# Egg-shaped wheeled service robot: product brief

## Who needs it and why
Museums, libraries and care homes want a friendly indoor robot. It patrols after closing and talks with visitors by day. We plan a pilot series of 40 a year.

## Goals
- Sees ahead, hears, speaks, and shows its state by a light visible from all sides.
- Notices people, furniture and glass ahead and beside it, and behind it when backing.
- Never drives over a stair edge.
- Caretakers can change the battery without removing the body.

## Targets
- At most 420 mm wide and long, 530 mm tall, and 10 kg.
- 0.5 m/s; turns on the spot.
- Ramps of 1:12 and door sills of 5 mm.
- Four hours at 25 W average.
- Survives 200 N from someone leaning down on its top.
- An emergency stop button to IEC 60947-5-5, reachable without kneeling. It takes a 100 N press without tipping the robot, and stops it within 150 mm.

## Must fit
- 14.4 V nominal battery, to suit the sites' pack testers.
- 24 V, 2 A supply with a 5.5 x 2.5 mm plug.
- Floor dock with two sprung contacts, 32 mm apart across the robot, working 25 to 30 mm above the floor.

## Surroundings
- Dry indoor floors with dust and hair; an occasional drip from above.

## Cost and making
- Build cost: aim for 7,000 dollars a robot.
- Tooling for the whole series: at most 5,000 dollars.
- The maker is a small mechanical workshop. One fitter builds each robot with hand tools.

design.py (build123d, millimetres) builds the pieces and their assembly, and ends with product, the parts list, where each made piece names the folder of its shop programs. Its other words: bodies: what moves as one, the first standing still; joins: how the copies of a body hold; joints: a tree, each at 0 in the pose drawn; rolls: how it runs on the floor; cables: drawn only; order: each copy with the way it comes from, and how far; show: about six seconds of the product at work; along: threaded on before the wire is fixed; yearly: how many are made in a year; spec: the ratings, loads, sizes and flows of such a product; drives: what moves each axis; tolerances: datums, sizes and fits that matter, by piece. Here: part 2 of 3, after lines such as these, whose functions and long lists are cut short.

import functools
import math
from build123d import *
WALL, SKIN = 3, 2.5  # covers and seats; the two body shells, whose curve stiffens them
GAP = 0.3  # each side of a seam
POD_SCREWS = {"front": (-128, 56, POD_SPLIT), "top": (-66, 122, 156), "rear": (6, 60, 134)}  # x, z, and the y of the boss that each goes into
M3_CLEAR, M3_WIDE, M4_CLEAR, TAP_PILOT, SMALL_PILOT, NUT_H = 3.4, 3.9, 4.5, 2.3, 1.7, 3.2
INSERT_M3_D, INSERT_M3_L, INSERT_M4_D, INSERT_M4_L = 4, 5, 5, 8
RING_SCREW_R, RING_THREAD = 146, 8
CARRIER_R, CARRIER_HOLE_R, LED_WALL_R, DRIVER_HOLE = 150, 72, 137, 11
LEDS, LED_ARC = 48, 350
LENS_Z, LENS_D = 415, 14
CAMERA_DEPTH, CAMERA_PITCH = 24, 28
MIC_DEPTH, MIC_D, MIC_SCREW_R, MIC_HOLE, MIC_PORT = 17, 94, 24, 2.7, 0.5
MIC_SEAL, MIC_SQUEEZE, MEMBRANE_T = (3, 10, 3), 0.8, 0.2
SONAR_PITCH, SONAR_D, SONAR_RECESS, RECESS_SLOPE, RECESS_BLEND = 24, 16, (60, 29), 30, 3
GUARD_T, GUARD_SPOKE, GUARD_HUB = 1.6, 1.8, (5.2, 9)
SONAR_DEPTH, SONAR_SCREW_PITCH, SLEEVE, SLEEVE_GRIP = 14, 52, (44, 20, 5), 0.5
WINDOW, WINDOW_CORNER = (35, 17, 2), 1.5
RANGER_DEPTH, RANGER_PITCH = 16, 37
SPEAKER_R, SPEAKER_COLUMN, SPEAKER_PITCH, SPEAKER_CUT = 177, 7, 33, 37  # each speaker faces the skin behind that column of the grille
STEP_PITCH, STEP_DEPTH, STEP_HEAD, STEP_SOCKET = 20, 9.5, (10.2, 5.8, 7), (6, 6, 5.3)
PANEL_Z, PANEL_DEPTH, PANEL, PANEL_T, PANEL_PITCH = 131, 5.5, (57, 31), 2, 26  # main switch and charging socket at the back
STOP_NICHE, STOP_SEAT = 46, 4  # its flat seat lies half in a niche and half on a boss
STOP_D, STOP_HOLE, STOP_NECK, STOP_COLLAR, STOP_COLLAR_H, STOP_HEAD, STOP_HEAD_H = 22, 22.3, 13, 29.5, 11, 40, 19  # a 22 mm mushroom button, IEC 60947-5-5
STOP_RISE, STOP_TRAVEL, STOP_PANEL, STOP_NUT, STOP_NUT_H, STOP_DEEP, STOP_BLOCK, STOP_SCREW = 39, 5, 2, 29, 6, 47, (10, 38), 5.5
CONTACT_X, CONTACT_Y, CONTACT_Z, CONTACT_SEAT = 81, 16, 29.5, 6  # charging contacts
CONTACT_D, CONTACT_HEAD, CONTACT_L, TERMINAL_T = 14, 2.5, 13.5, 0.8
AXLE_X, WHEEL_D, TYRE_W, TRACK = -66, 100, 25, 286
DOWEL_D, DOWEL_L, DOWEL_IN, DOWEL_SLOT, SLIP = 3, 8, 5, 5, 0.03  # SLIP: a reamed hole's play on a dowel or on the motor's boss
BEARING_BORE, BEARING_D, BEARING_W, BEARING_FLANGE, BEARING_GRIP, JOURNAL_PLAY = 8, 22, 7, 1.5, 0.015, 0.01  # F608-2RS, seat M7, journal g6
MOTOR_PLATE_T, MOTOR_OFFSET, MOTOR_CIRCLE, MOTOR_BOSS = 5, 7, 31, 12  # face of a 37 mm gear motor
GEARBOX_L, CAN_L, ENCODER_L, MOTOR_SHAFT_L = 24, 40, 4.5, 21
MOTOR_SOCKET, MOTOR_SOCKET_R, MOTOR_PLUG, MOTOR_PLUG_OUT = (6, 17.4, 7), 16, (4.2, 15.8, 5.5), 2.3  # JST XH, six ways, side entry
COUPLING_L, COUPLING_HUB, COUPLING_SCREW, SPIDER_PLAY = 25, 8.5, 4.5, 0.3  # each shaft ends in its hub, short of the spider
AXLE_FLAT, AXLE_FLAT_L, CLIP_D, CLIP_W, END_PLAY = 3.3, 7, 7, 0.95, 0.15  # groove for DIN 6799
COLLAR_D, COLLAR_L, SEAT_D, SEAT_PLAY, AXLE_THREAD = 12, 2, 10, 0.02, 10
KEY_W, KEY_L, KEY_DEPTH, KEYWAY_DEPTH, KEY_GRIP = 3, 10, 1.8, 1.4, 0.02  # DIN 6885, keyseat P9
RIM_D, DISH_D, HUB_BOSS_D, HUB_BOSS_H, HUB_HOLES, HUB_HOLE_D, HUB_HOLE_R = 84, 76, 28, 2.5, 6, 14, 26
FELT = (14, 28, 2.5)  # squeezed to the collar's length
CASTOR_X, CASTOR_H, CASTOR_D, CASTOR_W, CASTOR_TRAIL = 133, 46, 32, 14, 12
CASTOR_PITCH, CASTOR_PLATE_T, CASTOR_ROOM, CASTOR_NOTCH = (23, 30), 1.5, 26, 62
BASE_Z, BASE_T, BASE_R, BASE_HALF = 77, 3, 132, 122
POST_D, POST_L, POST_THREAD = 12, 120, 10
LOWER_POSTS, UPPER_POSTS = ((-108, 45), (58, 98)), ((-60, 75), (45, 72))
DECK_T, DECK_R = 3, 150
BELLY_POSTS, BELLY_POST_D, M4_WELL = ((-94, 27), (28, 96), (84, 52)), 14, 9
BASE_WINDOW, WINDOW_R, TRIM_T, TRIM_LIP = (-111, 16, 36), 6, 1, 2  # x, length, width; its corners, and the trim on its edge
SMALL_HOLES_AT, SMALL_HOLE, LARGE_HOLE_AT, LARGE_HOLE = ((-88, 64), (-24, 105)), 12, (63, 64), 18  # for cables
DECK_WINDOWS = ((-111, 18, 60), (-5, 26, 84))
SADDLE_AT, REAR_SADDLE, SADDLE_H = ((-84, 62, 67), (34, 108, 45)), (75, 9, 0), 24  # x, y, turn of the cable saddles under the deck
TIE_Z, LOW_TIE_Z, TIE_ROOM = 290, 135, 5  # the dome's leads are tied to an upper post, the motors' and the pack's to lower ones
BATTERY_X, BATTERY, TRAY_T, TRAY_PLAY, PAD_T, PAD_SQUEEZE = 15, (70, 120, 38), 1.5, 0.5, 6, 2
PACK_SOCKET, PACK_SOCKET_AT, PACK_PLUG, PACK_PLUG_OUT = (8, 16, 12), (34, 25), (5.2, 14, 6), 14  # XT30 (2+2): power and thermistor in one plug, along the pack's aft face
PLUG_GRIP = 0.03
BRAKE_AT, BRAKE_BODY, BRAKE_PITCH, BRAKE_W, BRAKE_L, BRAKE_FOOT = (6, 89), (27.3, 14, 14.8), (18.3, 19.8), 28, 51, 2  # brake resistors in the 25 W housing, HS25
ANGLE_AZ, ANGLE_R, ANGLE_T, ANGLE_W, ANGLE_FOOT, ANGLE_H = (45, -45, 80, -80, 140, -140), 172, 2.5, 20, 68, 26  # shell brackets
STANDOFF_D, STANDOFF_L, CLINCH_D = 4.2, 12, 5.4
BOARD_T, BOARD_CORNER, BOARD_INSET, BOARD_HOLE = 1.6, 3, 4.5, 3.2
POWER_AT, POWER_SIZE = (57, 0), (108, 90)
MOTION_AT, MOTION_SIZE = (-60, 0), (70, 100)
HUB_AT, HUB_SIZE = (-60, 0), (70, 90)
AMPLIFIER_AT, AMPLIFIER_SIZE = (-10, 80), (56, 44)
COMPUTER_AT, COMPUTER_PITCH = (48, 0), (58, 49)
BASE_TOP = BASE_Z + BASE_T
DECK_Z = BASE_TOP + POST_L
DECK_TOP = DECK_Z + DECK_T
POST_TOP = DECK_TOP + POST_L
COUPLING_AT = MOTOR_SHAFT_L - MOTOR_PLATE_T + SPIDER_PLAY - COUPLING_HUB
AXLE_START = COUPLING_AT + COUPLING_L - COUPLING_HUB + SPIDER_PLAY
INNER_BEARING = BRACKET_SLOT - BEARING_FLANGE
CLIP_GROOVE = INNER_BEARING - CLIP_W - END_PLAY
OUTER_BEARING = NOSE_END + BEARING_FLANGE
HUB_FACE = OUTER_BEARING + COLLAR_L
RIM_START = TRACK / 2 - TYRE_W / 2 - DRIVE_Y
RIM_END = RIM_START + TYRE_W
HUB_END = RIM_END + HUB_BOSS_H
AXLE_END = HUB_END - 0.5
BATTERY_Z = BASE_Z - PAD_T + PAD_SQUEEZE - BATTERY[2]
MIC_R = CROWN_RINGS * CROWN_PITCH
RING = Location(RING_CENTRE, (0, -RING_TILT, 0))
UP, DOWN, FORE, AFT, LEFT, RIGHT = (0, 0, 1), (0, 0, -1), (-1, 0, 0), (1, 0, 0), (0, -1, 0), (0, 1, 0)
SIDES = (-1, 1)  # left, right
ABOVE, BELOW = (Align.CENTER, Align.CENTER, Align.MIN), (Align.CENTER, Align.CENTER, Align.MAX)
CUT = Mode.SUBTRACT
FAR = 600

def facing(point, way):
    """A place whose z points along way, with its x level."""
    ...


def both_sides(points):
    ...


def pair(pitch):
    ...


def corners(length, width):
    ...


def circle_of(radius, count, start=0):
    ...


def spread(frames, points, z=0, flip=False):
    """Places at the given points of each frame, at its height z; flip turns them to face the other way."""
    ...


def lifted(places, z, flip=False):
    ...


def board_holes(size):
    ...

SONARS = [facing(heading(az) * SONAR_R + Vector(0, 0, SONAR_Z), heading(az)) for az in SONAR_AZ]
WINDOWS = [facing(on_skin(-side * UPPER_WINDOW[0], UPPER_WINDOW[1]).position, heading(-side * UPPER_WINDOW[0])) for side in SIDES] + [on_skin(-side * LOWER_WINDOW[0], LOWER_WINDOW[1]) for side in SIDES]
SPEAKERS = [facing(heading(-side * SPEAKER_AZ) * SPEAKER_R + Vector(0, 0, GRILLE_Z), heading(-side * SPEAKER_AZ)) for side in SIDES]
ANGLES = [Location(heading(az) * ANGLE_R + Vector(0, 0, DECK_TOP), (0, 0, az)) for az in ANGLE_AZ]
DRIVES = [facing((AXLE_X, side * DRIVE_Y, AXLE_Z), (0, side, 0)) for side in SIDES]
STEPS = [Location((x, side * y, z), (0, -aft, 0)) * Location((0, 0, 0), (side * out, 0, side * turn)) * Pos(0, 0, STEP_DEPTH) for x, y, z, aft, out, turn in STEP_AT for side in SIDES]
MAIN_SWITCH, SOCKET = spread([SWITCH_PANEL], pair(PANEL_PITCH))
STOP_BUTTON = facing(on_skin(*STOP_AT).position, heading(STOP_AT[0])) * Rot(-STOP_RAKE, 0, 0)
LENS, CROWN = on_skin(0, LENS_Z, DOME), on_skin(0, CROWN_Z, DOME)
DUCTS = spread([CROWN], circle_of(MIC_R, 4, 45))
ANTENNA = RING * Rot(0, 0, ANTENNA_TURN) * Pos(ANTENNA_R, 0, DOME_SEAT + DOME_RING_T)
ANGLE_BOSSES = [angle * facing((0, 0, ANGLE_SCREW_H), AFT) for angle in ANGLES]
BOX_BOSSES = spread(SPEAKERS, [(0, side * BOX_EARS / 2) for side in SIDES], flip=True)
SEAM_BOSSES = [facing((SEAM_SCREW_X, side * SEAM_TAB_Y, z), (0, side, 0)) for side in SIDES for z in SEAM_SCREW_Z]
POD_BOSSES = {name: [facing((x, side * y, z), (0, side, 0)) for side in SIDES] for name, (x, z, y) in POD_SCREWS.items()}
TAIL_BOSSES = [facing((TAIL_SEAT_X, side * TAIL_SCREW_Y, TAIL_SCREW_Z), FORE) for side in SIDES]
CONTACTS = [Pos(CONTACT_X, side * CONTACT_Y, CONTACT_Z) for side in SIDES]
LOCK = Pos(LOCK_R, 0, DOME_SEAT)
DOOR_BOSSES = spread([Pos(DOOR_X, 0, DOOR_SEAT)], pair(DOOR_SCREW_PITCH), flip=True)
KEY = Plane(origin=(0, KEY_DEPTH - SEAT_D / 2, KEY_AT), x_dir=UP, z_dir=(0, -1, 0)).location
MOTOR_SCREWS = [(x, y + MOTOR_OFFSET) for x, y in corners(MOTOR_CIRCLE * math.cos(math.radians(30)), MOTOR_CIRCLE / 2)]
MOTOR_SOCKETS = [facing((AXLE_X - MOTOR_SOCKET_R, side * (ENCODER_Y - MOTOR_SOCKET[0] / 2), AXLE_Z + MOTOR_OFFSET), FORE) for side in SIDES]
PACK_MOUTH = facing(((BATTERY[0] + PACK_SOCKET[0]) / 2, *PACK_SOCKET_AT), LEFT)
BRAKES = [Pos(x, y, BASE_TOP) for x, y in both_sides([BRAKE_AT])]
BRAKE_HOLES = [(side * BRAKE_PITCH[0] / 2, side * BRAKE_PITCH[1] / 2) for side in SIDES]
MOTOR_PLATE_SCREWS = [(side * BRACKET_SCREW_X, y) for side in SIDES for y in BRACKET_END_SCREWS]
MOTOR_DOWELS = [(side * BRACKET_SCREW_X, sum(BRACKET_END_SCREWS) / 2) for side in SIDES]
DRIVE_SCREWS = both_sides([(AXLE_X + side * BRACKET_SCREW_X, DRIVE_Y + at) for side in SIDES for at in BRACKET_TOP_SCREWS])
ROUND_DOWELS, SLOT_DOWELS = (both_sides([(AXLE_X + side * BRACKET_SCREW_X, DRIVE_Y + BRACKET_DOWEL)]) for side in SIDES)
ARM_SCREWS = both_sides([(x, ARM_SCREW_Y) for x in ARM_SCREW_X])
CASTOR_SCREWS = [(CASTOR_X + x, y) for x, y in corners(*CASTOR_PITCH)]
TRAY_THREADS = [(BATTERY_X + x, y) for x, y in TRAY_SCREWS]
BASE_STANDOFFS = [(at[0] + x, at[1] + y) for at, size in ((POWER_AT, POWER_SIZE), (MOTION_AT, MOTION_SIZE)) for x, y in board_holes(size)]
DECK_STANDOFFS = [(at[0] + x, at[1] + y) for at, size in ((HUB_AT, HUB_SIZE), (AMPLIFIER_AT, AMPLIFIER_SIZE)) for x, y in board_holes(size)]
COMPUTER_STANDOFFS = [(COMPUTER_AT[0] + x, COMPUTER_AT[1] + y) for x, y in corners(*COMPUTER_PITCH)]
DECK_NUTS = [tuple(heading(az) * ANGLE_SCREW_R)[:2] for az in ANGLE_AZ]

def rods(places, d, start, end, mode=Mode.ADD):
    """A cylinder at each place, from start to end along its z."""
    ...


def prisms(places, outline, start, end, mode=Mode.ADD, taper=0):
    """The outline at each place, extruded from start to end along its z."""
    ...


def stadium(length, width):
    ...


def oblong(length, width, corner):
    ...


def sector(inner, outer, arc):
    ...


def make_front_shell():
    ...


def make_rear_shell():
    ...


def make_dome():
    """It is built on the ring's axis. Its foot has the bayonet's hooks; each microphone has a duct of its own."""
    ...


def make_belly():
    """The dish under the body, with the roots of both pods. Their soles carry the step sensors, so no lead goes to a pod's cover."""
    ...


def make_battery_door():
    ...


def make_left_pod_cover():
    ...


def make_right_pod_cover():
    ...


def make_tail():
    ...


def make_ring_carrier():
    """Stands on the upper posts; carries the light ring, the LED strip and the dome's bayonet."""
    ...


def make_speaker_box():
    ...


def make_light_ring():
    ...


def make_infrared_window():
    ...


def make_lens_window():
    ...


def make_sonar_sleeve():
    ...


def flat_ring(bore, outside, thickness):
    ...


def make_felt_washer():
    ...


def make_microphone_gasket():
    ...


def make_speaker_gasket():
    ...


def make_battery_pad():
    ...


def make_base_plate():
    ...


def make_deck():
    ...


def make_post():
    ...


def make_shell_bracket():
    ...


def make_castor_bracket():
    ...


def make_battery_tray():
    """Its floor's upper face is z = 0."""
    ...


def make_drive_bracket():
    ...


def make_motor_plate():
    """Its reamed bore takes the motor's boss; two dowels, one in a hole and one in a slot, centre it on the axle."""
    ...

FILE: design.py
def make_axle():
    r, seat, groove = (BEARING_BORE - JOURNAL_PLAY) / 2, (SEAT_D - SEAT_PLAY) / 2, CLIP_GROOVE
    with BuildPart() as axle:
        with BuildSketch(Plane.XZ):
            Polygon((0, AXLE_START), (r - 0.5, AXLE_START), (r, AXLE_START + 0.5), (r, groove), (CLIP_D / 2, groove), (CLIP_D / 2, groove + CLIP_W), (r, groove + CLIP_W),
                    (r, OUTER_BEARING), (COLLAR_D / 2, OUTER_BEARING), (COLLAR_D / 2, HUB_FACE), (seat, HUB_FACE), (seat, AXLE_END - 0.5), (seat - 0.5, AXLE_END), (0, AXLE_END), align=None)
        revolve(axis=Axis.Z)
        with Locations((0, -AXLE_FLAT, AXLE_START)):
            Box(BEARING_BORE, r, AXLE_FLAT_L, align=(Align.CENTER, Align.MAX, Align.MIN), mode=CUT)  # flat for the coupling's screw
        prisms([KEY], stadium(KEY_L, KEY_W - KEY_GRIP), 0, KEY_W, CUT)
        rods([Pos(0, 0, AXLE_END)], 4, -AXLE_THREAD, 0, CUT)
        rods([Pos(0, 0, AXLE_END)], 3.3, -AXLE_THREAD - 2, 0, CUT)
    return axle.part


def make_wheel_hub():
    r = SEAT_D / 2
    with BuildPart() as hub:
        with BuildSketch(Plane.XZ):
            Polygon((r, HUB_FACE + 0.5), (r + 0.5, HUB_FACE), (DISH_D / 2, HUB_FACE), (DISH_D / 2, RIM_START), (RIM_D / 2, RIM_START),
                    (RIM_D / 2, RIM_END), (HUB_BOSS_D / 2, RIM_END), (HUB_BOSS_D / 2, HUB_END), (r, HUB_END), align=None)
        revolve(axis=Axis.Z)
        rods(spread([Pos()], circle_of(HUB_HOLE_R, HUB_HOLES)), HUB_HOLE_D, HUB_FACE, RIM_END, CUT)
        with Locations((0, 0, HUB_FACE)):
            Box(KEY_W, r + KEYWAY_DEPTH, HUB_END - HUB_FACE, align=(Align.CENTER, Align.MAX, Align.MIN), mode=CUT)
    return hub.part


def make_tyre():
    with BuildPart() as tyre:
        add(flat_ring(RIM_D, WHEEL_D, TYRE_W))
        fillet([edge for edge in tyre.edges().filter_by(GeomType.CIRCLE) if edge.radius > RIM_D / 2 + 1], 4)
    return tyre.part


def make_charging_contact():
    """Its head's seat is z = 0."""
    with BuildPart() as contact:
        Cylinder(CONTACT_D / 2, CONTACT_HEAD, align=BELOW)
        Cylinder(2, CONTACT_L, align=ABOVE)
        chamfer([contact.edges().group_by(Axis.Z)[end][0] for end in (0, -1)], 0.5)
    return contact.part


# ---- Boards, bare
def plain_board(size):
    with BuildPart() as board:
        with BuildSketch():
            RectangleRounded(*size, BOARD_CORNER)
            with Locations(*board_holes(size)):
                Circle(BOARD_HOLE / 2, mode=CUT)
        extrude(amount=BOARD_T)
    return board.part


def make_power_board():
    return plain_board(POWER_SIZE)


def make_motion_board():
    return plain_board(MOTION_SIZE)


def make_sensor_board():
    return plain_board(HUB_SIZE)


def make_amplifier_board():
    return plain_board(AMPLIFIER_SIZE)


def make_microphone_board():
    with BuildPart() as board:
        with BuildSketch():
            Circle(MIC_D / 2)
            with Locations(*circle_of(MIC_SCREW_R, 3, -90)):
                Circle(MIC_HOLE / 2, mode=CUT)
            with Locations(*circle_of(MIC_R, 4, 45)):
                Circle(MIC_PORT / 2, mode=CUT)  # sound holes
        extrude(amount=BOARD_T)
    return board.part


# ---- Bought: fasteners
def button_screw(d, length):
    """ISO 7380."""
    head, high, key = {3: (5.7, 1.65, 2), 4: (7.6, 2.2, 2.5)}[d]
    with BuildPart() as screw:
        with BuildSketch(Plane.XZ):
            with BuildLine():
                Polyline((0.2 * head, high), (0, high), (0, -length), (0.38 * d, -length), (d / 2, 0.12 * d - length), (d / 2, 0), (head / 2, 0), (head / 2, 0.15 * high))
                ThreePointArc((head / 2, 0.15 * high), (0.38 * head, 0.67 * high), (0.2 * head, high))
            make_face()
        revolve(axis=Axis.Z)
        with BuildSketch(Plane.XY.offset(high)):
            RegularPolygon(key / 2, 6, major_radius=False)
        extrude(amount=-0.6 * high, mode=CUT)
    return screw.part


def pan_screw(d, length, head, high, point=0):
    """ISO 7045, or with a point the tapping screw for plastics."""
    with BuildPart() as screw:
        Cylinder(head / 2, high, align=ABOVE)
        fillet(screw.edges().group_by(Axis.Z)[-1], 0.45 * high)
        Cylinder(d / 2, length - point, align=BELOW)
        if point:
            with Locations((0, 0, point - length)):
                Cone(0.1 * d, d / 2, point, align=BELOW)
        with Locations(Pos(0, 0, high), Location((0, 0, high), (0, 0, 90))):
            Box(0.5 * head, 0.12 * head, 0.5 * high, align=BELOW, mode=CUT)
    return screw.part


def make_set_screw():
    """ISO 4026 M4 x 6."""
    with BuildPart() as screw:
        Cylinder(2, 6, align=BELOW)
        chamfer(screw.edges().group_by(Axis.Z)[0], 0.45)
        with BuildSketch():
            RegularPolygon(1, 6, major_radius=False)
        extrude(amount=-2, mode=CUT)
    return screw.part


def make_nut():
    """ISO 4032 M4."""
    with BuildPart() as nut:
        with BuildSketch():
            RegularPolygon(3.5, 6, major_radius=False)
            Circle(2, mode=CUT)
        extrude(amount=NUT_H)
    return nut.part


def heat_set_insert(thread, d, length):
    with BuildPart() as insert:
        Cylinder(d / 2, length, align=BELOW)
        Cylinder(thread / 2, length, align=BELOW, mode=CUT)
    return insert.part


def make_clinch_nut():
    with BuildPart() as nut:
        Cylinder(7.9 / 2, 2, align=ABOVE)
        Cylinder(CLINCH_D / 2, 0.9, align=BELOW)
        Cylinder(2, 6, mode=CUT)
    return nut.part


def make_dowel():
    with BuildPart() as pin:
        Cylinder(DOWEL_D / 2, DOWEL_L, align=ABOVE)
        chamfer(pin.edges().filter_by(GeomType.CIRCLE), 0.3)
    return pin.part


def make_e_clip():
    with BuildPart() as clip:
        with BuildSketch():
            Circle(7)
            Circle(CLIP_D / 2, mode=CUT)
            Rectangle(5.9, 8, align=(Align.CENTER, Align.MAX), mode=CUT)
        extrude(amount=0.9)
    return clip.part


def make_key():
    with BuildPart() as key:
        extrude(stadium(KEY_L, KEY_W), KEY_W)
    return key.part


def grommet(hole):
    """For that hole in the base plate, whose underside is z = 0."""
    with BuildPart() as bush:
        rods([Pos()], hole, 0, BASE_T)
        rods([Pos(0, 0, -1.5), Pos(0, 0, BASE_T)], hole + 3, 0, 1.5)
        rods([Pos()], hole - 3, -1.5, BASE_T + 1.5, CUT)
    return bush.part


def edge_trim(window, sheet):
    """Laid round that window in a sheet, whose underside is z = 0."""
    def outline(out):
        return oblong(window[1] + 2 * out, window[2] + 2 * out, WINDOW_R + out)

    with BuildPart() as trim:
        prisms([Pos()], outline(0), 0, sheet)
        prisms([Pos(0, 0, -TRIM_T), Pos(0, 0, sheet)], outline(TRIM_LIP), 0, TRIM_T)
        prisms([Pos()], outline(-TRIM_T), -TRIM_T, sheet + TRIM_T, CUT)
    return trim.part


def make_cable_saddle():
    """Hangs from z = 0; the cable runs along x."""
    with BuildPart() as saddle:
        with BuildSketch(Plane.YZ):
            with Locations((0, -SADDLE_H / 2)):
                RectangleRounded(14, SADDLE_H, 3)
                RectangleRounded(11, SADDLE_H - 3, 1.5, mode=CUT)
        extrude(amount=2, both=True)
        Box(19, 19, 1.5, align=BELOW)
    return saddle.part


def make_cable_tie():
    """Drawn tight round a post and the leads beside it."""
    with BuildPart() as tie:
        with BuildSketch():
            with Locations((0, -TIE_ROOM / 2)):
                SlotCenterToCenter(TIE_ROOM, POST_D + 2, rotation=90)
                SlotCenterToCenter(TIE_ROOM, POST_D, rotation=90, mode=CUT)
        extrude(amount=1.25, both=True)
        with Locations((POST_D / 2 + 2.3, -TIE_ROOM / 2, 0)):
            Box(3.6, 5, 4.7)
    return tie.part


def make_ring_terminal():
    with BuildPart() as terminal:
        with BuildSketch():
            Circle(4)
            Rectangle(10, 4, align=(Align.MIN, Align.CENTER))
            Circle(2.15, mode=CUT)
        extrude(amount=TERMINAL_T)
        with Locations((9, 0, 0)):
            Box(5, 4, 4, align=(Align.MIN, Align.CENTER, Align.MIN))
    return terminal.part


# ---- Bought: drive units
def make_gear_motor():
    """Its face is z = 0; the gearbox stands above the shaft."""
    centre = [Pos(0, MOTOR_OFFSET, 0)]
    back = lifted(centre, -GEARBOX_L - CAN_L)
    with BuildPart() as motor:
        rods(centre, 37, -GEARBOX_L, 0)
        rods(back, 35, 0, CAN_L)
        rods(back, 10, -3, 0)
        rods(back, 32.5, -ENCODER_L, -2.5)  # encoder board
        rods(back, 14, -11, -ENCODER_L)
        rods([Pos()], MOTOR_BOSS, 0, 6)
        rods([Pos()], 6.06, -6, 6, CUT)
        rods(spread(centre, circle_of(MOTOR_CIRCLE / 2, 6, 30)), 3, -4, 0, CUT)
    return motor.part


def make_motor_socket():
    """Its mouth is z = 0. The encoder board fits the motor's two terminals either way round, and is ordered so that the socket faces forward."""
    with BuildPart() as socket:
        Box(*MOTOR_SOCKET, align=BELOW)
        Box(*MOTOR_PLUG, align=BELOW, mode=CUT)
    return socket.part


def lead_plug(nose, grip):
    """Its nose lies in the socket, under z = 0."""
    with BuildPart() as housing:
        Box(nose[0] + PLUG_GRIP, nose[1] + PLUG_GRIP, nose[2], align=BELOW)
        chamfer(housing.edges().group_by(Axis.Z)[0], 0.4)
        Box(nose[0] + 1, nose[1] + 1.5, grip, align=ABOVE)
    return housing.part


def make_brake_resistor():
    length, width, height = BRAKE_BODY
    core = [facing((0, 0, height / 2), AFT)]
    with BuildPart() as resistor:
        Box(*BRAKE_BODY, align=ABOVE)
        chamfer(resistor.edges().filter_by(Axis.X).group_by(Axis.Z)[-1], 3)
        with Locations(*[(x, math.copysign(BRAKE_W / 4, y), 0) for x, y in BRAKE_HOLES]):
            Box(length - BRAKE_PITCH[0], BRAKE_W / 2, BRAKE_FOOT, align=ABOVE)
        rods(spread([Pos()], BRAKE_HOLES), BOARD_HOLE, 0, BRAKE_FOOT, CUT)
        rods(core, width - 5, -length / 2 - 1, length / 2 + 1)
        rods(core, 2, -BRAKE_L / 2, BRAKE_L / 2)  # solder terminals
    return resistor.part


def make_motor_shaft():
    with BuildPart() as shaft:
        rods([Pos()], 6, -5.9, MOTOR_SHAFT_L)
        chamfer(shaft.edges().group_by(Axis.Z)[-1], 0.5)
        with Locations((0, -2.5, 9)):
            Box(6, 3, 12, align=(Align.CENTER, Align.MAX, Align.MIN), mode=CUT)
    return shaft.part


def make_coupling():
    with BuildPart() as coupling:
        Cylinder(10, COUPLING_L, align=ABOVE)
        rods([Pos()], 6.02, 0, COUPLING_HUB, CUT)
        rods([Pos()], BEARING_BORE + 0.02, COUPLING_L - COUPLING_HUB, COUPLING_L, CUT)  # jaws and spider lie between the bores
        rods([facing((0, 0, z), (0, -1, 0)) for z in (COUPLING_SCREW, COUPLING_L - COUPLING_SCREW)], 4, 0, 11, CUT)
    return coupling.part


def make_bearing_outer_ring():
    """Its flange stands on z = 0."""
    with BuildPart() as ring:
        Cylinder(BEARING_D / 2, BEARING_W, align=ABOVE)
        Cylinder(BEARING_D / 2 + 1.5, BEARING_FLANGE, align=ABOVE)
        Cylinder(6.3, BEARING_W, align=ABOVE, mode=CUT)
        rods([Pos(), Pos(0, 0, BEARING_W)], 19, -0.3, 0.3, CUT)  # the seals lie back
    return ring.part


def make_bearing_inner_ring():
    return flat_ring(BEARING_BORE, 12.5, BEARING_W)


def make_castor_plate():
    with BuildPart() as plate:
        with BuildSketch():
            RectangleRounded(CASTOR_PITCH[0] + 10, CASTOR_PITCH[1] + 10, 4)
            with Locations(*corners(*CASTOR_PITCH)):
                Circle(M4_CLEAR / 2, mode=CUT)
        extrude(amount=-CASTOR_PLATE_T)
        rods([Pos()], 25, -5, -CASTOR_PLATE_T)
        rods([Pos()], 7, -9.2, -5)  # king pin
        rods([Pos()], 10, -10.5, -9.2)
    return plate.part


def make_castor_fork():
    axle = (CASTOR_TRAIL, CASTOR_D / 2 - CASTOR_H)
    with BuildPart() as fork:
        with BuildSketch(Plane.XZ):
            Polygon((-8, -8), (-8, -13), (axle[0] - 3.5, axle[1] - 3.5), (axle[0] + 5, axle[1]), (8, -8), align=None)
            with Locations(axle):
                Circle(5)
        extrude(amount=CASTOR_W / 2 + 2.5, both=True)
        Box(FAR, CASTOR_W + 2, FAR, mode=CUT)
        rods([Pos()], 25, -9.1, -5.05)
        rods([Pos()], 7.1, -10, 0, CUT)
        rods([facing((axle[0], 0, axle[1]), (0, 1, 0))], 5, -CASTOR_W / 2 - 3.5, CASTOR_W / 2 + 3.5)
    return fork.part


def make_castor_wheel():
    with BuildPart() as wheel:
        Cylinder(CASTOR_D / 2, CASTOR_W)
        fillet(wheel.edges().filter_by(GeomType.CIRCLE), 3)
        Cylinder(5, CASTOR_W + 1.7)
        Cylinder(2.55, CASTOR_W + 2, mode=CUT)
    return wheel.part


# ---- Bought: electrics
def make_battery():
    with BuildPart() as pack:
        Box(*BATTERY, align=ABOVE)
        fillet(pack.edges(), 3)
        with Locations(PACK_MOUTH):
            Box(*PACK_SOCKET, align=BELOW)
            Box(*PACK_PLUG, align=BELOW, mode=CUT)
    return pack.part


def make_sonar():
    """The face of its board is z = 0."""
    with BuildPart() as module:
        with BuildSketch():
            RectangleRounded(SONAR_SCREW_PITCH + 7, 20, 2)
            with Locations(*pair(SONAR_SCREW_PITCH)):
                Circle(BOARD_HOLE / 2, mode=CUT)
        extrude(amount=-BOARD_T)
        rods(spread([Pos()], pair(SONAR_PITCH)), SONAR_D, 0, 12)
        with Locations((0, 0, -BOARD_T)):
            Box(12, 6, 6, align=BELOW)  # socket
    return module.part


def make_infrared_ranger():
    """The face of its ears is z = 0."""
    with BuildPart() as module:
        with BuildSketch():
            SlotOverall(RANGER_PITCH + 7.5, 7.5)
            Rectangle(29.5, 13)
            with Locations(*pair(RANGER_PITCH)):
                Circle(BOARD_HOLE / 2, mode=CUT)
        extrude(amount=-1.5)
        Box(29.5, 13, 6.5, align=ABOVE)
        Box(28, 8.4, 12, align=ABOVE)
        with Locations((0, 0, -1.5)):
            Box(10, 6, 4, align=BELOW)  # socket
    return module.part


def make_step_sensor():
    with BuildPart() as module:
        with BuildSketch():
            RectangleRounded(STEP_PITCH + 6, 11, 2)
            with Locations(*pair(STEP_PITCH)):
                Circle(1.2, mode=CUT)
        extrude(amount=BOARD_T)
        Box(*STEP_HEAD, align=BELOW)  # emitter and receiver, with a black wall between them
        Box(*STEP_SOCKET, align=ABOVE)  # side-entry socket; the lead leaves along x
    return module.part


def make_camera():
    """The face of its board is z = 0."""
    with BuildPart() as module:
        with BuildSketch():
            RectangleRounded(CAMERA_PITCH + 5, CAMERA_PITCH + 5, 2)
            with Locations(*corners(CAMERA_PITCH, CAMERA_PITCH)):
                Circle(1.2, mode=CUT)
        extrude(amount=-BOARD_T)
        Box(16, 16, 6, align=ABOVE)
        rods([Pos()], LENS_D, 6, CAMERA_DEPTH - 2 * WALL)  # M12 lens
        with Locations((0, 0, -BOARD_T)):
            Box(9, 5, 4, align=BELOW)  # socket
    return module.part


def make_speaker():
    """The back of its flange is z = 0."""
    with BuildPart() as speaker:
        with BuildSketch():
            RectangleRounded(40, 40, 3.4)
            with Locations(*corners(SPEAKER_PITCH, SPEAKER_PITCH)):
                Circle(BOARD_HOLE / 2, mode=CUT)
        extrude(amount=1)
        Cone(16, SPEAKER_CUT / 2 - 0.6, 8, align=BELOW)
        rods([Pos()], 30, -18, -8)
        with Locations((0, 0, 1)):
            Cone(5.5, 16.5, 6, align=BELOW, mode=CUT)
    return speaker.part


def make_computer():
    """Single-board computer, 85 x 56, with the 58 x 49 hole pattern about its origin."""
    with BuildPart() as computer:
        with BuildSketch():
            with Locations((10, 0)):
                RectangleRounded(85, 56, 3)
            with Locations(*corners(*COMPUTER_PITCH)):
                Circle(1.35, mode=CUT)
        extrude(amount=BOARD_T)
        with Locations((45, -19, BOARD_T), (45, -1, BOARD_T), (45, 18, BOARD_T)):
            Box(19, 14.5, 15, align=ABOVE)  # USB and network sockets
        with Locations((0, 24.5, BOARD_T)):
            Box(50, 5, 8.5, align=ABOVE)  # pin header
        with Locations((-21, -24.5, BOARD_T), (20, -23, BOARD_T)):
            Box(8, 7, 5, align=ABOVE)  # supply and sound
        with Locations(*[(-3, 4 * k, BOARD_T) for k in range(-3, 4)]):
            Box(30, 1.5, 12, align=ABOVE)  # heat sink
    return computer.part


def make_led_strip():
    with BuildPart() as strip:
        prisms([Rot(0, 0, 180)], sector(LED_WALL_R + 0.02, LED_WALL_R + 0.6, LED_ARC), 0, 10)
        with Locations((0, 0, 5)):
            with PolarLocations(LED_WALL_R + 1.2, LEDS, (360 - LED_ARC) / 2 + LED_ARC / LEDS / 2, LED_ARC):
                Box(1.6, 5, 5)
    return strip.part


def make_antenna():
    with BuildPart() as antenna:
        Box(8, 35, 0.5, align=ABOVE)
    return antenna.part


def make_rocker_body():
    with BuildPart() as body:
        rods([Pos()], 23, 0, 2)
        rods([Pos()], 19.7, -14, 0)
        with Locations(*[(0, side * 9.85, -PANEL_T) for side in SIDES]):
            Box(5, 1.6, 3, align=BELOW)  # sprung wings
        rods([Pos()], 17, -3, 2, CUT)
        with Locations((0, -3.5, -14), (0, 3.5, -14)):
            Box(4.8, 0.8, 8, align=BELOW)
    return body.part


def make_rocker():
    with BuildPart() as rocker:
        rods([Pos()], 16.9, -3, 6)
        split(bisect_by=Plane.XY.offset(3.3).rotated((10, 0, 0)), keep=Keep.BOTTOM)
    return rocker.part


def threaded_neck(d, length, bezel, hollow, depth):
    """The body of a panel socket, with two solder tags."""
    with BuildPart() as body:
        rods([Pos()], d, -length, 0)
        rods([Pos()], bezel, 0, 2)
        rods([Pos()], hollow, 2 - depth, 2, CUT)
        with Locations((0, -3, -length), (0, 3, -length)):
            Box(2.4, 0.5, 5, align=BELOW)
    return body.part


def panel_nut(d, flats):
    with BuildPart() as nut:
        with BuildSketch():
            RegularPolygon(flats / 2, 6, major_radius=False, rotation=30)
            Circle(d / 2, mode=CUT)
        extrude(amount=-3)
    return nut.part


def make_stop_body():
    """Its collar seats on z = 0."""
    with BuildPart() as body:
        Cylinder(STOP_COLLAR / 2, STOP_COLLAR_H, align=ABOVE)
        fillet(body.edges().group_by(Axis.Z)[-1], 1.2)
        Cylinder(STOP_D / 2, STOP_NECK, align=BELOW)
        with Locations((0, 0, STOP_COLLAR_H)):
            Cylinder(0.41 * STOP_D + 0.15, 2 * STOP_TRAVEL + 2, mode=CUT)  # the head's stem slides here
    return body.part


def make_stop_cap():
    with BuildPart() as cap:
        rods([Pos()], STOP_HEAD, STOP_RISE - STOP_HEAD_H, STOP_RISE)
        fillet(cap.edges().group_by(Axis.Z)[-1], STOP_HEAD_H / 2)
        fillet(cap.edges().group_by(Axis.Z)[0], 1.5)
        rods([Pos()], 0.82 * STOP_D, STOP_COLLAR_H - 0.8, STOP_RISE - 2.8)
        with BuildSketch(Plane.XY.offset(STOP_RISE)):  # arrows that show the way to turn
            for turn, point in zip((0, 120, 240), circle_of(0.19 * STOP_HEAD, 3)):
                SlotArc(CenterArc((0, 0), 0.19 * STOP_HEAD, turn, 60), 0.035 * STOP_HEAD)
                with Locations(Location((*point, 0), (0, 0, turn + 30))):
                    RegularPolygon(0.07 * STOP_HEAD, 3)
        extrude(amount=-0.7, mode=CUT)
    return cap.part


def make_stop_nut():
    """As it stands behind a panel of STOP_PANEL."""
    with BuildPart() as nut:
        with BuildSketch(Plane.XY.offset(-STOP_PANEL)):
            Circle(STOP_NUT / 2)
            with PolarLocations(STOP_NUT / 2, 12):
                Circle(0.05 * STOP_NUT, mode=CUT)
            Circle(STOP_D / 2, mode=CUT)
        extrude(amount=-STOP_NUT_H)
    return nut.part

def make_stop_contacts():
    width, length = STOP_BLOCK
    screws = spread([Pos()], corners(width, length - 10), -STOP_DEEP)
    with BuildPart() as contacts:
        prisms([Pos()], oblong(STOP_COLLAR, STOP_COLLAR, 2), -STOP_NECK - 6, -STOP_NECK)  # clips on the body's end
        with Locations(*spread([Pos()], pair(width), -STOP_DEEP)):
            Box(width - 0.3, length, STOP_DEEP - STOP_NECK - 6, align=ABOVE)
        with Locations(*spread([Pos()], corners(width, length), 8 - STOP_DEEP)):
            Box(4.5, 12, 4.5, mode=CUT)  # the wires go in here
        rods(screws, STOP_SCREW + 1, 0, 3, CUT)
        rods(screws, STOP_SCREW, 1, 3.4)
        with Locations(*lifted(screws, 1)):
            Box(STOP_SCREW, 1, 1.6, mode=CUT)
    return contacts.part


def make_microphone_membrane():
    with BuildPart() as membrane:
        Cylinder(MIC_SEAL[1] / 2, MEMBRANE_T, align=ABOVE)
    return membrane.part


# ---- Where the copies stand
FLOOR = [Pos()]
CASTOR = Pos(CASTOR_X, 0, CASTOR_H)
CASTOR_AXLE = (CASTOR_X + CASTOR_TRAIL, 0, CASTOR_D / 2)
POWER, MOTION = (Pos(*at, BASE_Z + STANDOFF_L) for at in (POWER_AT, MOTION_AT))
HUB, AMPLIFIER, COMPUTER = (Pos(*at, DECK_Z + STANDOFF_L) for at in (HUB_AT, AMPLIFIER_AT, COMPUTER_AT))
MICROPHONES = CROWN * Location((0, 0, -MIC_DEPTH), (180, 0, 0))
PACK = Pos(BATTERY_X, 0, BATTERY_Z)
BEARINGS = [place for drive in DRIVES for place in (*lifted([drive], INNER_BEARING), *lifted([drive], OUTER_BEARING, True))]
TERMINALS = [contact * Location((0, 0, CONTACT_SEAT + NUT_H), (0, 0, side * 100)) for contact, side in zip(CONTACTS, SIDES)]  # each between two nuts
SADDLES = [Location((x, y, DECK_Z), (0, 0, turn)) for x, y, turn in [*[(x, side * y, side * turn) for x, y, turn in SADDLE_AT for side in SIDES], REAR_SADDLE]]
TIED_POSTS = {8: (*UPPER_POSTS[1], TIE_Z), **{k: (*both_sides(LOWER_POSTS)[k - 1], LOW_TIE_Z) for k in (1, 2, 4)}}
TIES = [Location(at, (0, 0, 180 * (at[1] < 0))) for at in TIED_POSTS.values()]  # the leads lie on the inboard side
DOME_TIE, *MOTOR_TIES, PACK_TIE = TIES
FASTENERS = {
    "Motor screw, thread lock": spread(DRIVES, MOTOR_SCREWS),
    "Motor plate screw, thread lock": spread(DRIVES, MOTOR_PLATE_SCREWS, -MOTOR_PLATE_T, True),
    "Coupling screw, thread lock": [drive * facing((0, -flat - 6, COUPLING_AT + z), (0, -1, 0)) for drive in DRIVES for flat, z in ((2.5, COUPLING_SCREW), (AXLE_FLAT, COUPLING_L - COUPLING_SCREW))],
    "Wheel screw, thread lock": lifted(DRIVES, HUB_END + 1),
    "Drive screw, thread lock": spread(FLOOR, DRIVE_SCREWS, BASE_TOP),
    "Castor screw, thread lock": spread(FLOOR, CASTOR_SCREWS, CASTOR_H - CASTOR_PLATE_T, True),
    "Castor bracket screw, thread lock": spread(FLOOR, ARM_SCREWS, BASE_TOP),
    "Tray screw, thread lock": spread(FLOOR, TRAY_THREADS, BASE_Z - TRAY_T, True),
    "Resistor screw, thread lock": spread(BRAKES, BRAKE_HOLES, BRAKE_FOOT),
    "Post screw": spread(FLOOR, both_sides(LOWER_POSTS), BASE_Z, True) + spread(FLOOR, both_sides(UPPER_POSTS), DECK_Z, True),
    "Deck screw": spread(FLOOR, both_sides(LOWER_POSTS), DECK_TOP),
    "Carrier screw, thread lock": spread(FLOOR, both_sides(UPPER_POSTS), POST_TOP + WALL),
    "Board screw": spread(FLOOR, BASE_STANDOFFS, BASE_Z + STANDOFF_L + BOARD_T) + spread(FLOOR, DECK_STANDOFFS, DECK_Z + STANDOFF_L + BOARD_T),
    "Computer screw": spread([COMPUTER], corners(*COMPUTER_PITCH), BOARD_T),
    "Bracket screw": lifted(ANGLE_BOSSES, ANGLE_T),
    "Foot screw": spread(FLOOR, DECK_NUTS, DECK_TOP + ANGLE_T),
    "Belly screw, thread lock": spread(FLOOR, both_sides(BELLY_POSTS), BASE_Z - WALL, True),
    "Seam screw": lifted(SEAM_BOSSES, WALL),
    "Pod screw": lifted([POD_BOSSES[name][k] for k in (0, 1) for name in POD_SCREWS], WALL),
    "Door screw": lifted(DOOR_BOSSES, WALL),
    "Tail screw": lifted(TAIL_BOSSES, WALL),
    "Box screw": lifted(BOX_BOSSES, WALL),
    "Ring screw": spread([RING], circle_of(RING_SCREW_R, 4, 45), -WALL, True),
    "Lock screw": lifted([RING * LOCK], WALL),
    "Sonar screw": spread(SONARS, pair(SONAR_SCREW_PITCH), -SONAR_DEPTH - BOARD_T, True),
    "Ranger screw": spread(WINDOWS, pair(RANGER_PITCH), -RANGER_DEPTH - 1.5, True),
    "Step sensor screw": spread(STEPS, pair(STEP_PITCH), BOARD_T),
    "Speaker screw": spread(SPEAKERS, corners(SPEAKER_PITCH, SPEAKER_PITCH), 1),
    "Microphone screw": spread([MICROPHONES], circle_of(MIC_SCREW_R, 3, -90), BOARD_T),
    "Camera screw": spread([LENS], corners(CAMERA_PITCH, CAMERA_PITCH), -CAMERA_DEPTH - BOARD_T, True),
    "Bracket insert": ANGLE_BOSSES,
    "Speaker insert": BOX_BOSSES,
    "Seam insert": SEAM_BOSSES,
    "Peg insert": POD_BOSSES["top"] + POD_BOSSES["rear"],
    "Belly insert": POD_BOSSES["front"] + DOOR_BOSSES,
    "Tail insert": TAIL_BOSSES,
    "Carrier insert": [RING * LOCK],
}

if __name__ == "__main__":
    m3x6, m3x8, m3x10, m4x6, m4x8, m4x10 = (button_screw(d, length) for d in (3, 4) for length in (6, 8, 10))
    m4x12 = button_screw(4, 12)
    m2_5x6, tapping, small_tapping = pan_screw(2.5, 6, 5, 2.1), pan_screw(2.9, 9.5, 5.5, 2.4, 2.3), pan_screw(2.2, 6.5, 4.2, 1.8, 1.75)
    insert_m3, insert_m4 = heat_set_insert(3, INSERT_M3_D, INSERT_M3_L), heat_set_insert(4, INSERT_M4_D, INSERT_M4_L)

    def copies(piece, places):
        return [place * piece for place in places]

    assembly = Compound(children=[
        Pos(0, 0, BASE_Z) * make_base_plate(),  # Base plate-1
        Location() * make_front_shell(),  # Front shell-1
        Location() * make_rear_shell(),  # Rear shell-1
        Location() * make_belly(),  # Belly-1
        Location() * make_left_pod_cover(),  # Left pod cover-1
        Location() * make_right_pod_cover(),  # Right pod cover-1
        Location() * make_tail(),  # Tail fairing-1
        RING * make_dome(),  # Dome-1
        Location() * make_battery_door(),  # Battery door-1
        RING * make_ring_carrier(),  # Ring carrier-1
        RING * make_light_ring(),  # Light ring-1
        RING * Pos(0, 0, 1) * make_led_strip(),  # LED strip-1
        LENS * Pos(0, 0, -WINDOW[2] - GAP) * make_lens_window(),  # Lens window-1
        LENS * Pos(0, 0, -CAMERA_DEPTH) * make_camera(),  # Camera-1
        MICROPHONES * make_microphone_board(),  # Microphone board-1
        *copies(make_microphone_membrane(), lifted(DUCTS, -MIC_DEPTH)),  # Microphone membrane
        *copies(make_microphone_gasket(), lifted(DUCTS, MEMBRANE_T - MIC_DEPTH)),  # Microphone gasket
        ANTENNA * make_antenna(),  # Antenna-1
        *copies(make_sonar(), lifted(SONARS, -SONAR_DEPTH)),  # Sonar
        *copies(make_sonar_sleeve(), lifted(SONARS, -GUARD_T - SLEEVE[2])),  # Sonar sleeve
        *copies(make_infrared_window(), lifted(WINDOWS, -WALL)),  # Infrared window
        *copies(make_infrared_ranger(), lifted(WINDOWS, -RANGER_DEPTH)),  # Infrared ranger
        *copies(make_step_sensor(), STEPS),  # Step sensor
        *copies(make_speaker_box(), SPEAKERS),  # Speaker box
        *copies(make_speaker(), SPEAKERS),  # Speaker
        *copies(make_speaker_gasket(), SPEAKERS),  # Speaker gasket
        MAIN_SWITCH * make_rocker_body(),  # Main switch-1
        MAIN_SWITCH * make_rocker(),  # Main switch rocker-1
        STOP_BUTTON * make_stop_body(),  # Stop button-1
        STOP_BUTTON * make_stop_cap(),  # Stop button cap-1
        STOP_BUTTON * Pos(0, 0, STOP_PANEL - STOP_SEAT) * make_stop_nut(),  # Stop button nut-1
        STOP_BUTTON * make_stop_contacts(),  # Stop button contacts-1
        SOCKET * threaded_neck(12, 14, 13.8, 6.3, 10),  # Charging socket-1
        SOCKET * Pos(0, 0, -PANEL_T) * panel_nut(12, 14),  # Charging socket nut-1
        *copies(make_charging_contact(), CONTACTS),  # Charging contact
        *copies(make_ring_terminal(), TERMINALS),  # Ring terminal
        *copies(make_nut(), lifted(TERMINALS, -NUT_H) + lifted(TERMINALS, TERMINAL_T)),  # Contact nut
        *copies(grommet(SMALL_HOLE), spread(FLOOR, both_sides(SMALL_HOLES_AT), BASE_Z)),  # Small grommet
        *copies(grommet(LARGE_HOLE), spread(FLOOR, both_sides([LARGE_HOLE_AT]), BASE_Z)),  # Large grommet
        Pos(BASE_WINDOW[0], 0, BASE_Z) * edge_trim(BASE_WINDOW, BASE_T),  # Base edge trim-1
        Pos(0, 0, DECK_Z) * make_deck(),  # Deck-1
        Pos(DECK_WINDOWS[0][0], 0, DECK_Z) * edge_trim(DECK_WINDOWS[0], DECK_T),  # Front edge trim-1
        Pos(DECK_WINDOWS[1][0], 0, DECK_Z) * edge_trim(DECK_WINDOWS[1], DECK_T),  # Middle edge trim-1
        *copies(make_cable_saddle(), SADDLES),  # Cable saddle
        *copies(make_cable_tie(), TIES),  # Cable tie
        *copies(make_post(), spread(FLOOR, both_sides(LOWER_POSTS), BASE_TOP) + spread(FLOOR, both_sides(UPPER_POSTS), DECK_TOP)),  # Post
        *copies(make_shell_bracket(), ANGLES),  # Shell bracket
        *copies(make_clinch_nut(), spread(FLOOR, DECK_NUTS, DECK_Z, True)),  # Clinch nut
        *copies(flat_ring(3, STANDOFF_D, STANDOFF_L), spread(FLOOR, BASE_STANDOFFS, BASE_Z) + spread(FLOOR, DECK_STANDOFFS, DECK_Z)),  # Standoff
        *copies(flat_ring(2.5, STANDOFF_D, STANDOFF_L), spread(FLOOR, COMPUTER_STANDOFFS, DECK_Z)),  # Computer standoff
        POWER * make_power_board(),  # Power board-1
        MOTION * make_motion_board(),  # Motion board-1
        HUB * make_sensor_board(),  # Sensor board-1
        AMPLIFIER * make_amplifier_board(),  # Amplifier board-1
        COMPUTER * make_computer(),  # Computer-1
        PACK * make_battery_tray(),  # Battery tray-1
        PACK * make_battery(),  # Battery-1
        PACK * PACK_MOUTH * lead_plug(PACK_PLUG, PACK_PLUG_OUT),  # Battery plug-1
        Pos(BATTERY_X, 0, BASE_Z - PAD_T) * make_battery_pad(),  # Battery pad-1
        Location() * make_castor_bracket(),  # Castor bracket-1
        CASTOR * make_castor_plate(),  # Castor plate-1
        CASTOR * make_castor_fork(),  # Castor fork-1
        Location(CASTOR_AXLE, (90, 0, 0)) * make_castor_wheel(),  # Castor wheel-1
        *copies(make_drive_bracket(), DRIVES),  # Drive bracket
        *copies(make_dowel(), spread(FLOOR, ROUND_DOWELS + SLOT_DOWELS, BASE_Z - DOWEL_IN) + spread(DRIVES, MOTOR_DOWELS, DOWEL_IN - DOWEL_L)),  # Dowel
        *copies(make_motor_plate(), lifted(DRIVES, -MOTOR_PLATE_T)),  # Motor plate
        *copies(make_gear_motor(), lifted(DRIVES, -MOTOR_PLATE_T)),  # Gear motor
        *copies(make_motor_shaft(), lifted(DRIVES, -MOTOR_PLATE_T)),  # Gear motor shaft
        *copies(make_motor_socket(), MOTOR_SOCKETS),  # Gear motor socket
        *copies(lead_plug(MOTOR_PLUG, MOTOR_PLUG_OUT), MOTOR_SOCKETS),  # Motor plug
        *copies(make_brake_resistor(), BRAKES),  # Brake resistor
        *copies(make_coupling(), lifted(DRIVES, COUPLING_AT)),  # Coupling
        *copies(make_bearing_outer_ring(), BEARINGS),  # Bearing outer ring
        *copies(make_bearing_inner_ring(), BEARINGS),  # Bearing inner ring
        *copies(make_axle(), DRIVES),  # Axle
        *copies(make_e_clip(), lifted(DRIVES, CLIP_GROOVE)),  # Axle clip
        *copies(make_key(), [drive * KEY for drive in DRIVES]),  # Key
        *copies(make_felt_washer(), lifted(DRIVES, HUB_FACE - FELT[2])),  # Felt washer
        *copies(make_wheel_hub(), DRIVES),  # Wheel hub
        *copies(make_tyre(), lifted(DRIVES, RIM_START)),  # Tyre
        *copies(flat_ring(4.3, 12, 1), lifted(DRIVES, HUB_END)),  # Wheel washer
        *copies(m4x10, FASTENERS["Wheel screw, thread lock"]),  # Wheel screw, thread lock
        *copies(m3x8, FASTENERS["Motor screw, thread lock"]),  # Motor screw, thread lock
        *copies(m3x6, FASTENERS["Board screw"]),  # Board screw
        *copies(m3x8, FASTENERS["Seam screw"]),  # Seam screw
        *copies(m3x8, FASTENERS["Pod screw"]),  # Pod screw
        *copies(m3x8, FASTENERS["Door screw"]),  # Door screw
        *copies(m3x8, FASTENERS["Tail screw"]),  # Tail screw
        *copies(m3x8, FASTENERS["Box screw"]),  # Box screw
        *copies(m3x10, FASTENERS["Ring screw"]),  # Ring screw
        *copies(m3x8, FASTENERS["Lock screw"]),  # Lock screw
        *copies(m4x6, FASTENERS["Castor screw, thread lock"]),  # Castor screw, thread lock
        *copies(m4x8, FASTENERS["Castor bracket screw, thread lock"]),  # Castor bracket screw, thread lock
        *copies(m3x6, FASTENERS["Tray screw, thread lock"]),  # Tray screw, thread lock
        *copies(m3x6, FASTENERS["Resistor screw, thread lock"]),  # Resistor screw, thread lock
        *copies(m3x8, FASTENERS["Belly screw, thread lock"]),  # Belly screw, thread lock
        *copies(m4x8, FASTENERS["Foot screw"]),  # Foot screw
        *copies(m4x12, FASTENERS["Motor plate screw, thread lock"]),  # Motor plate screw, thread lock
        *copies(m4x10, FASTENERS["Drive screw, thread lock"]),  # Drive screw, thread lock
        *copies(m4x10, FASTENERS["Post screw"]),  # Post screw
        *copies(m4x10, FASTENERS["Deck screw"]),  # Deck screw
        *copies(m4x10, FASTENERS["Carrier screw, thread lock"]),  # Carrier screw, thread lock
        *copies(m4x10, FASTENERS["Bracket screw"]),  # Bracket screw
        *copies(make_set_screw(), FASTENERS["Coupling screw, thread lock"]),  # Coupling screw, thread lock
        *copies(m2_5x6, FASTENERS["Computer screw"]),  # Computer screw
        *copies(tapping, FASTENERS["Sonar screw"]),  # Sonar screw
        *copies(tapping, FASTENERS["Ranger screw"]),  # Ranger screw
        *copies(small_tapping, FASTENERS["Step sensor screw"]),  # Step sensor screw
        *copies(tapping, FASTENERS["Speaker screw"]),  # Speaker screw
        *copies(small_tapping, FASTENERS["Microphone screw"]),  # Microphone screw
        *copies(small_tapping, FASTENERS["Camera screw"]),  # Camera screw
        *copies(insert_m4, FASTENERS["Bracket insert"]),  # Bracket insert
        *copies(insert_m3, FASTENERS["Speaker insert"]),  # Speaker insert
        *copies(insert_m3, FASTENERS["Seam insert"]),  # Seam insert
        *copies(insert_m3, FASTENERS["Peg insert"]),  # Peg insert
        *copies(insert_m3, FASTENERS["Belly insert"]),  # Belly insert
        *copies(insert_m3, FASTENERS["Tail insert"]),  # Tail insert
        *copies(insert_m3, FASTENERS["Carrier insert"]),  # Carrier insert
    ])


# ---- The product
def named(name, *numbers):
    return [f"{name}-{k}" for k in numbers]


def run_of(name, first, last):
    return named(name, *range(first, last + 1))


def way_of(place, sign=1):
    return [round(sign * v, 5) for v in Plane(place).z_dir]


def put(copies, way=UP, travel=60):
    return {"put": [copies] if isinstance(copies, str) else copies, "from": list(way), "travel": travel}


def drive_in(name, first=1, last=None, travel=12):
    """Steps that fit these fasteners, each along its own axis."""
    ways = {}
    for k in range(first, (last or len(FASTENERS[name])) + 1):
        ways.setdefault(tuple(way_of(FASTENERS[name][k - 1])), []).append(f"{name}-{k}")
    return [put(copies, way, travel) for way, copies in ways.items()]


def thread(d, pitch, start, end, male=False):
    return {"male": male, "d": d, "pitch": pitch, "from": list(start), "to": list(end)}


def made(folder, material, finish, **more):
    return {"folder": folder, "material": material, "finish": finish, **more}


def bought(name, material, finish, grams, **more):
    return {"bought": name, "material": material, "finish": finish, "grams": grams, **more}


GLOSS = "#eeede8 paint"
MOTOR = "gear motor 37 mm, long can 35 x 40, 12 V, 11 W, 50:1, 95 rpm, 0.5 N m, with 13-line Hall encoder, suppression capacitors and a side-entry XH socket, turned left or right to order"
BEARING = "flanged ball bearing F608-2RS, 8 x 22 x 7"
CASTOR_UNIT = "swivel castor 32 x 14, ball race, top plate 33 x 40, polyurethane tread, 31 kg or more"
ROCKER = "main switch, snap-in rocker for a 20 mm hole, 10 A 24 V"
BUTTON = "emergency stop button 22 mm, 40 mm head, twist release, 2 NC"
JACK = "charging socket for a 5.5 x 2.5 plug, M12 neck, 5 A 24 V"
STANDARD = {
    "ISO7380 M3x6": ("Board screw", "Tray screw, thread lock", "Resistor screw, thread lock"),
    "ISO7380 M3x8": ("Motor screw, thread lock", "Door screw", "Tail screw", "Box screw", "Belly screw, thread lock"),
    "ISO7380 M3x10": ("Ring screw",),
    "ISO7380 M4x6": ("Castor screw, thread lock",),
    "ISO7380 M4x8": ("Castor bracket screw, thread lock", "Foot screw"),
    "ISO7380 M4x10": ("Drive screw, thread lock", "Post screw", "Deck screw", "Carrier screw, thread lock", "Bracket screw", "Wheel screw, thread lock"),
    "ISO7380 M4x12": ("Motor plate screw, thread lock",),
    "ISO4026 M4x6": ("Coupling screw, thread lock",),
    "ISO7045 M2.5x6": ("Computer screw",),
    "TAPPING 2.9x9.5": ("Sonar screw", "Ranger screw", "Speaker screw"),
    "TAPPING 2.2x6.5": ("Camera screw", "Step sensor screw", "Microphone screw"),
    "INSERT M4x8": ("Bracket insert",),
    "INSERT M3x5": ("Speaker insert", "Seam insert", "Peg insert", "Belly insert", "Tail insert", "Carrier insert"),
    "ISO4032 M4": ("Contact nut",),
    "CLINCH M4": ("Clinch nut",),
    "STANDOFF M3x12": ("Standoff",),
    "STANDOFF M2.5x12": ("Computer standoff",),
    "ISO2338 3x8": ("Dowel",),
    "DIN6799 7": ("Axle clip",),
}
PIECES = {
    "Front shell": made("front_shell", "PA12", GLOSS),
    "Rear shell": made("rear_shell", "PA12", GLOSS),
    "Belly": made("belly", "PA12", GLOSS),
    "Left pod cover": made("left_pod_cover", "PA12", GLOSS),
    "Right pod cover": made("right_pod_cover", "PA12", GLOSS),
    "Tail fairing": made("tail", "PA12", GLOSS),
    "Dome": made("dome", "PA12", GLOSS),
    "Battery door": made("battery_door", "PA12", GLOSS),
    "Ring carrier": made("ring_carrier", "PA12", "black paint"),
    "Speaker box": made("speaker_box", "PA12", "grey plastic"),
    "Light ring": made("light_ring", "acrylic", "#d9dae2 plastic"),  # opal, and lets the light through
    "Infrared window": made("infrared_window", "acrylic", "black plastic"),  # black to the eye, clear to infrared
    "Lens window": made("lens_window", "acrylic", "clear"),
    "Sonar sleeve": made("sonar_sleeve", "rubber EPDM", "black rubber"),
    "Microphone gasket": made("microphone_gasket", "foam", "black foam"),
    "Speaker gasket": made("speaker_gasket", "foam", "black foam"),
    "Battery pad": made("battery_pad", "foam", "black foam"),
    "Felt washer": made("felt_washer", "felt", "grey felt"),
    "Base plate": made("base_plate", "mild steel S235", "zinc steel"),
    "Deck": made("deck", "aluminium 5052-H32", "aluminium"),
    "Post": made("post", "free-cutting steel 11SMnPb30", "zinc steel"),
    "Shell bracket": made("shell_bracket", "steel DC01", "zinc steel"),
    "Castor bracket": made("castor_bracket", "mild steel S235", "zinc steel"),
    "Battery tray": made("battery_tray", "steel DC01", "zinc steel"),
    "Drive bracket": made("drive_bracket", "aluminium 6061-T6", "aluminium"),
    "Motor plate": made("motor_plate", "mild steel S235", "zinc steel"),
    "Axle": made("axle", "steel C45", "blackened steel"),
    "Wheel hub": made("wheel_hub", "aluminium 6061-T6", "aluminium"),
    "Tyre": made("tyre", "rubber NR", "black rubber"),
    "Charging contact": made("charging_contact", "brass C360", "nickel"),
    "Power board": made("power_board", "FR4", "green"),
    "Motion board": made("motion_board", "FR4", "green"),
    "Sensor board": made("sensor_board", "FR4", "green"),
    "Amplifier board": made("amplifier_board", "FR4", "green"),
    "Microphone board": made("microphone_board", "FR4", "black"),
    "Gear motor": bought(MOTOR, "steel", "zinc steel", 255, threads=[thread(3, 0.5, (x, y + MOTOR_OFFSET, 0), (x, y + MOTOR_OFFSET, -4)) for x, y in circle_of(MOTOR_CIRCLE / 2, 6, 30)]),
    "Gear motor shaft": bought(MOTOR, "steel", "steel", 7),
    "Gear motor socket": bought(MOTOR, "PA6", "white plastic", 0.8),
    "Motor plug": bought("plug JST XHP-6 with crimp contacts, 3 A", "PA6", "white plastic", 0.7),
    "Brake resistor": bought("wirewound resistor in aluminium housing HS25, 4.7 ohm, 25 W", "aluminium", "aluminium", 14),
    "Coupling": bought("jaw coupling 20 x 25, bores 6 and 8, 5 N m", "aluminium", "aluminium", 18, threads=[thread(4, 0.7, (0, -10, z), (0, -3, z)) for z in (COUPLING_SCREW, COUPLING_L - COUPLING_SCREW)]),
    "Bearing outer ring": bought(BEARING, "steel", "steel", 9),
    "Bearing inner ring": bought(BEARING, "steel", "steel", 4),
    "Key": bought("parallel key DIN 6885 A 3 x 3 x 10", "steel", "steel", 0.7),
    "Wheel washer": bought("large washer ISO 7093 M4, 12 x 1", "steel", "zinc steel", 0.8),
    "Castor plate": bought(CASTOR_UNIT, "steel", "zinc steel", 28),
    "Castor fork": bought(CASTOR_UNIT, "steel", "zinc steel", 24),
    "Castor wheel": bought(CASTOR_UNIT, "polyurethane", "black rubber", 13),
    "Battery": bought("lithium-ion battery pack 4S3P 18650, 14.4 V 7.8 Ah, 112 Wh, with protection board, balancing, 10k thermistor and XT30 (2+2) socket", "lithium-ion cells", "blue plastic", 620),
    "Battery plug": bought("plug XT30 (2+2), keyed, two poles of 15 A and two signal pins", "PA6", "black plastic", 3),
    "Computer": bought("single-board computer 85 x 56, ARM, Wi-Fi, 5 V 6 W, with heat sink", "FR4", "green plastic", 62),
    "Sonar": bought("ultrasonic range sensor module, two 16 mm transducers, 40 kHz, 5 V", "FR4", "black plastic", 9),
    "Infrared ranger": bought("infrared distance sensor GP2Y0A21, 100 to 800 mm, 5 V", "ABS", "black plastic", 4),
    "Step sensor": bought("reflective infrared step sensor module, 10 to 80 mm, 3.3 V", "FR4", "black plastic", 3),
    "Camera": bought("USB camera module 33 x 33, M12 lens, 5 V", "FR4", "black plastic", 16),
    "Speaker": bought("loudspeaker with square 40 mm frame and gasket, 4 ohm, 3 W", "steel", "black plastic", 44),
    "LED strip": bought("LED strip, 48 RGB LEDs of 15 mA, 10 mm, self-adhesive, 5 V 4 W", "polyimide", "white plastic", 18, flexible=True),
    "Antenna": bought("Wi-Fi antenna 35 x 8, self-adhesive, with coaxial lead", "polyimide", "black plastic", 0.4),
    "Main switch": bought(ROCKER, "PA6", "black plastic", 4.1),
    "Main switch rocker": bought(ROCKER, "PC", "black plastic", 1.6),
    "Stop button": bought(BUTTON, "PA6", "black plastic", 14, threads=[thread(STOP_D, 1.5, (0, 0, -0.5), (0, 0, -STOP_NECK), True)]),
    "Stop button cap": bought(BUTTON, "PA6", "red plastic", 14),
    "Stop button nut": bought(BUTTON, "PA6", "grey plastic", 4, threads=[thread(STOP_D, 1.5, (0, 0, -STOP_PANEL), (0, 0, -STOP_PANEL - STOP_NUT_H))]),
    "Stop button contacts": bought(BUTTON, "PA6", "grey plastic", 28),
    "Microphone membrane": bought("acoustic vent 10 mm, water-repellent polyester mesh, self-adhesive", "PET", "black fabric", 0.02),
    "Charging socket": bought(JACK, "PA6", "black plastic", 2.6, threads=[thread(12, 1, (0, 0, 0), (0, 0, -14), True)]),
    "Charging socket nut": bought(JACK, "brass", "nickel", 1.4, threads=[thread(12, 1, (0, 0, 0), (0, 0, -3))]),
    "Small grommet": bought("rubber grommet for a 12 mm hole in 3 mm plate", "rubber EPDM", "black rubber", 0.6, flexible=True),
    "Large grommet": bought("rubber grommet for an 18 mm hole in 3 mm plate", "rubber EPDM", "black rubber", 0.9, flexible=True),
    "Base edge trim": bought("edge trim for 3 mm sheet, cut to length", "rubber EPDM", "black rubber", 1, flexible=True),
    "Front edge trim": bought("edge trim for 3 mm sheet, cut to length", "rubber EPDM", "black rubber", 1.5, flexible=True),
    "Middle edge trim": bought("edge trim for 3 mm sheet, cut to length", "rubber EPDM", "black rubber", 2.1, flexible=True),
    "Cable saddle": bought("cable saddle, self-adhesive base 19 x 19, 24 high", "PA6", "white plastic", 1),
    "Cable tie": bought("cable tie 2.5 x 100, nylon, 80 N", "PA6", "white plastic", 0.3, flexible=True),
    "Ring terminal": bought("bare ring terminal M4, 1.5 mm2", "copper", "tin", 0.7),
    **{name: {"bought": size} for size, names in STANDARD.items() for name in names},
    **{name: {"bought": "ISO7380 M3x8", "finish": "blackened steel"} for name in ("Seam screw", "Pod screw", "Lock screw")},
}


def wheel_body(k):
    single = ("Axle", "Gear motor shaft", "Coupling", "Axle clip", "Key", "Felt washer", "Wheel hub", "Tyre", "Wheel washer", "Wheel screw, thread lock")
    return [f"{name}-{k}" for name in single] + named("Bearing inner ring", 2 * k - 1, 2 * k) + named("Coupling screw, thread lock", 2 * k - 1, 2 * k)


def joined(copies, other, how):
    return [[copy, other, how] for copy in copies]
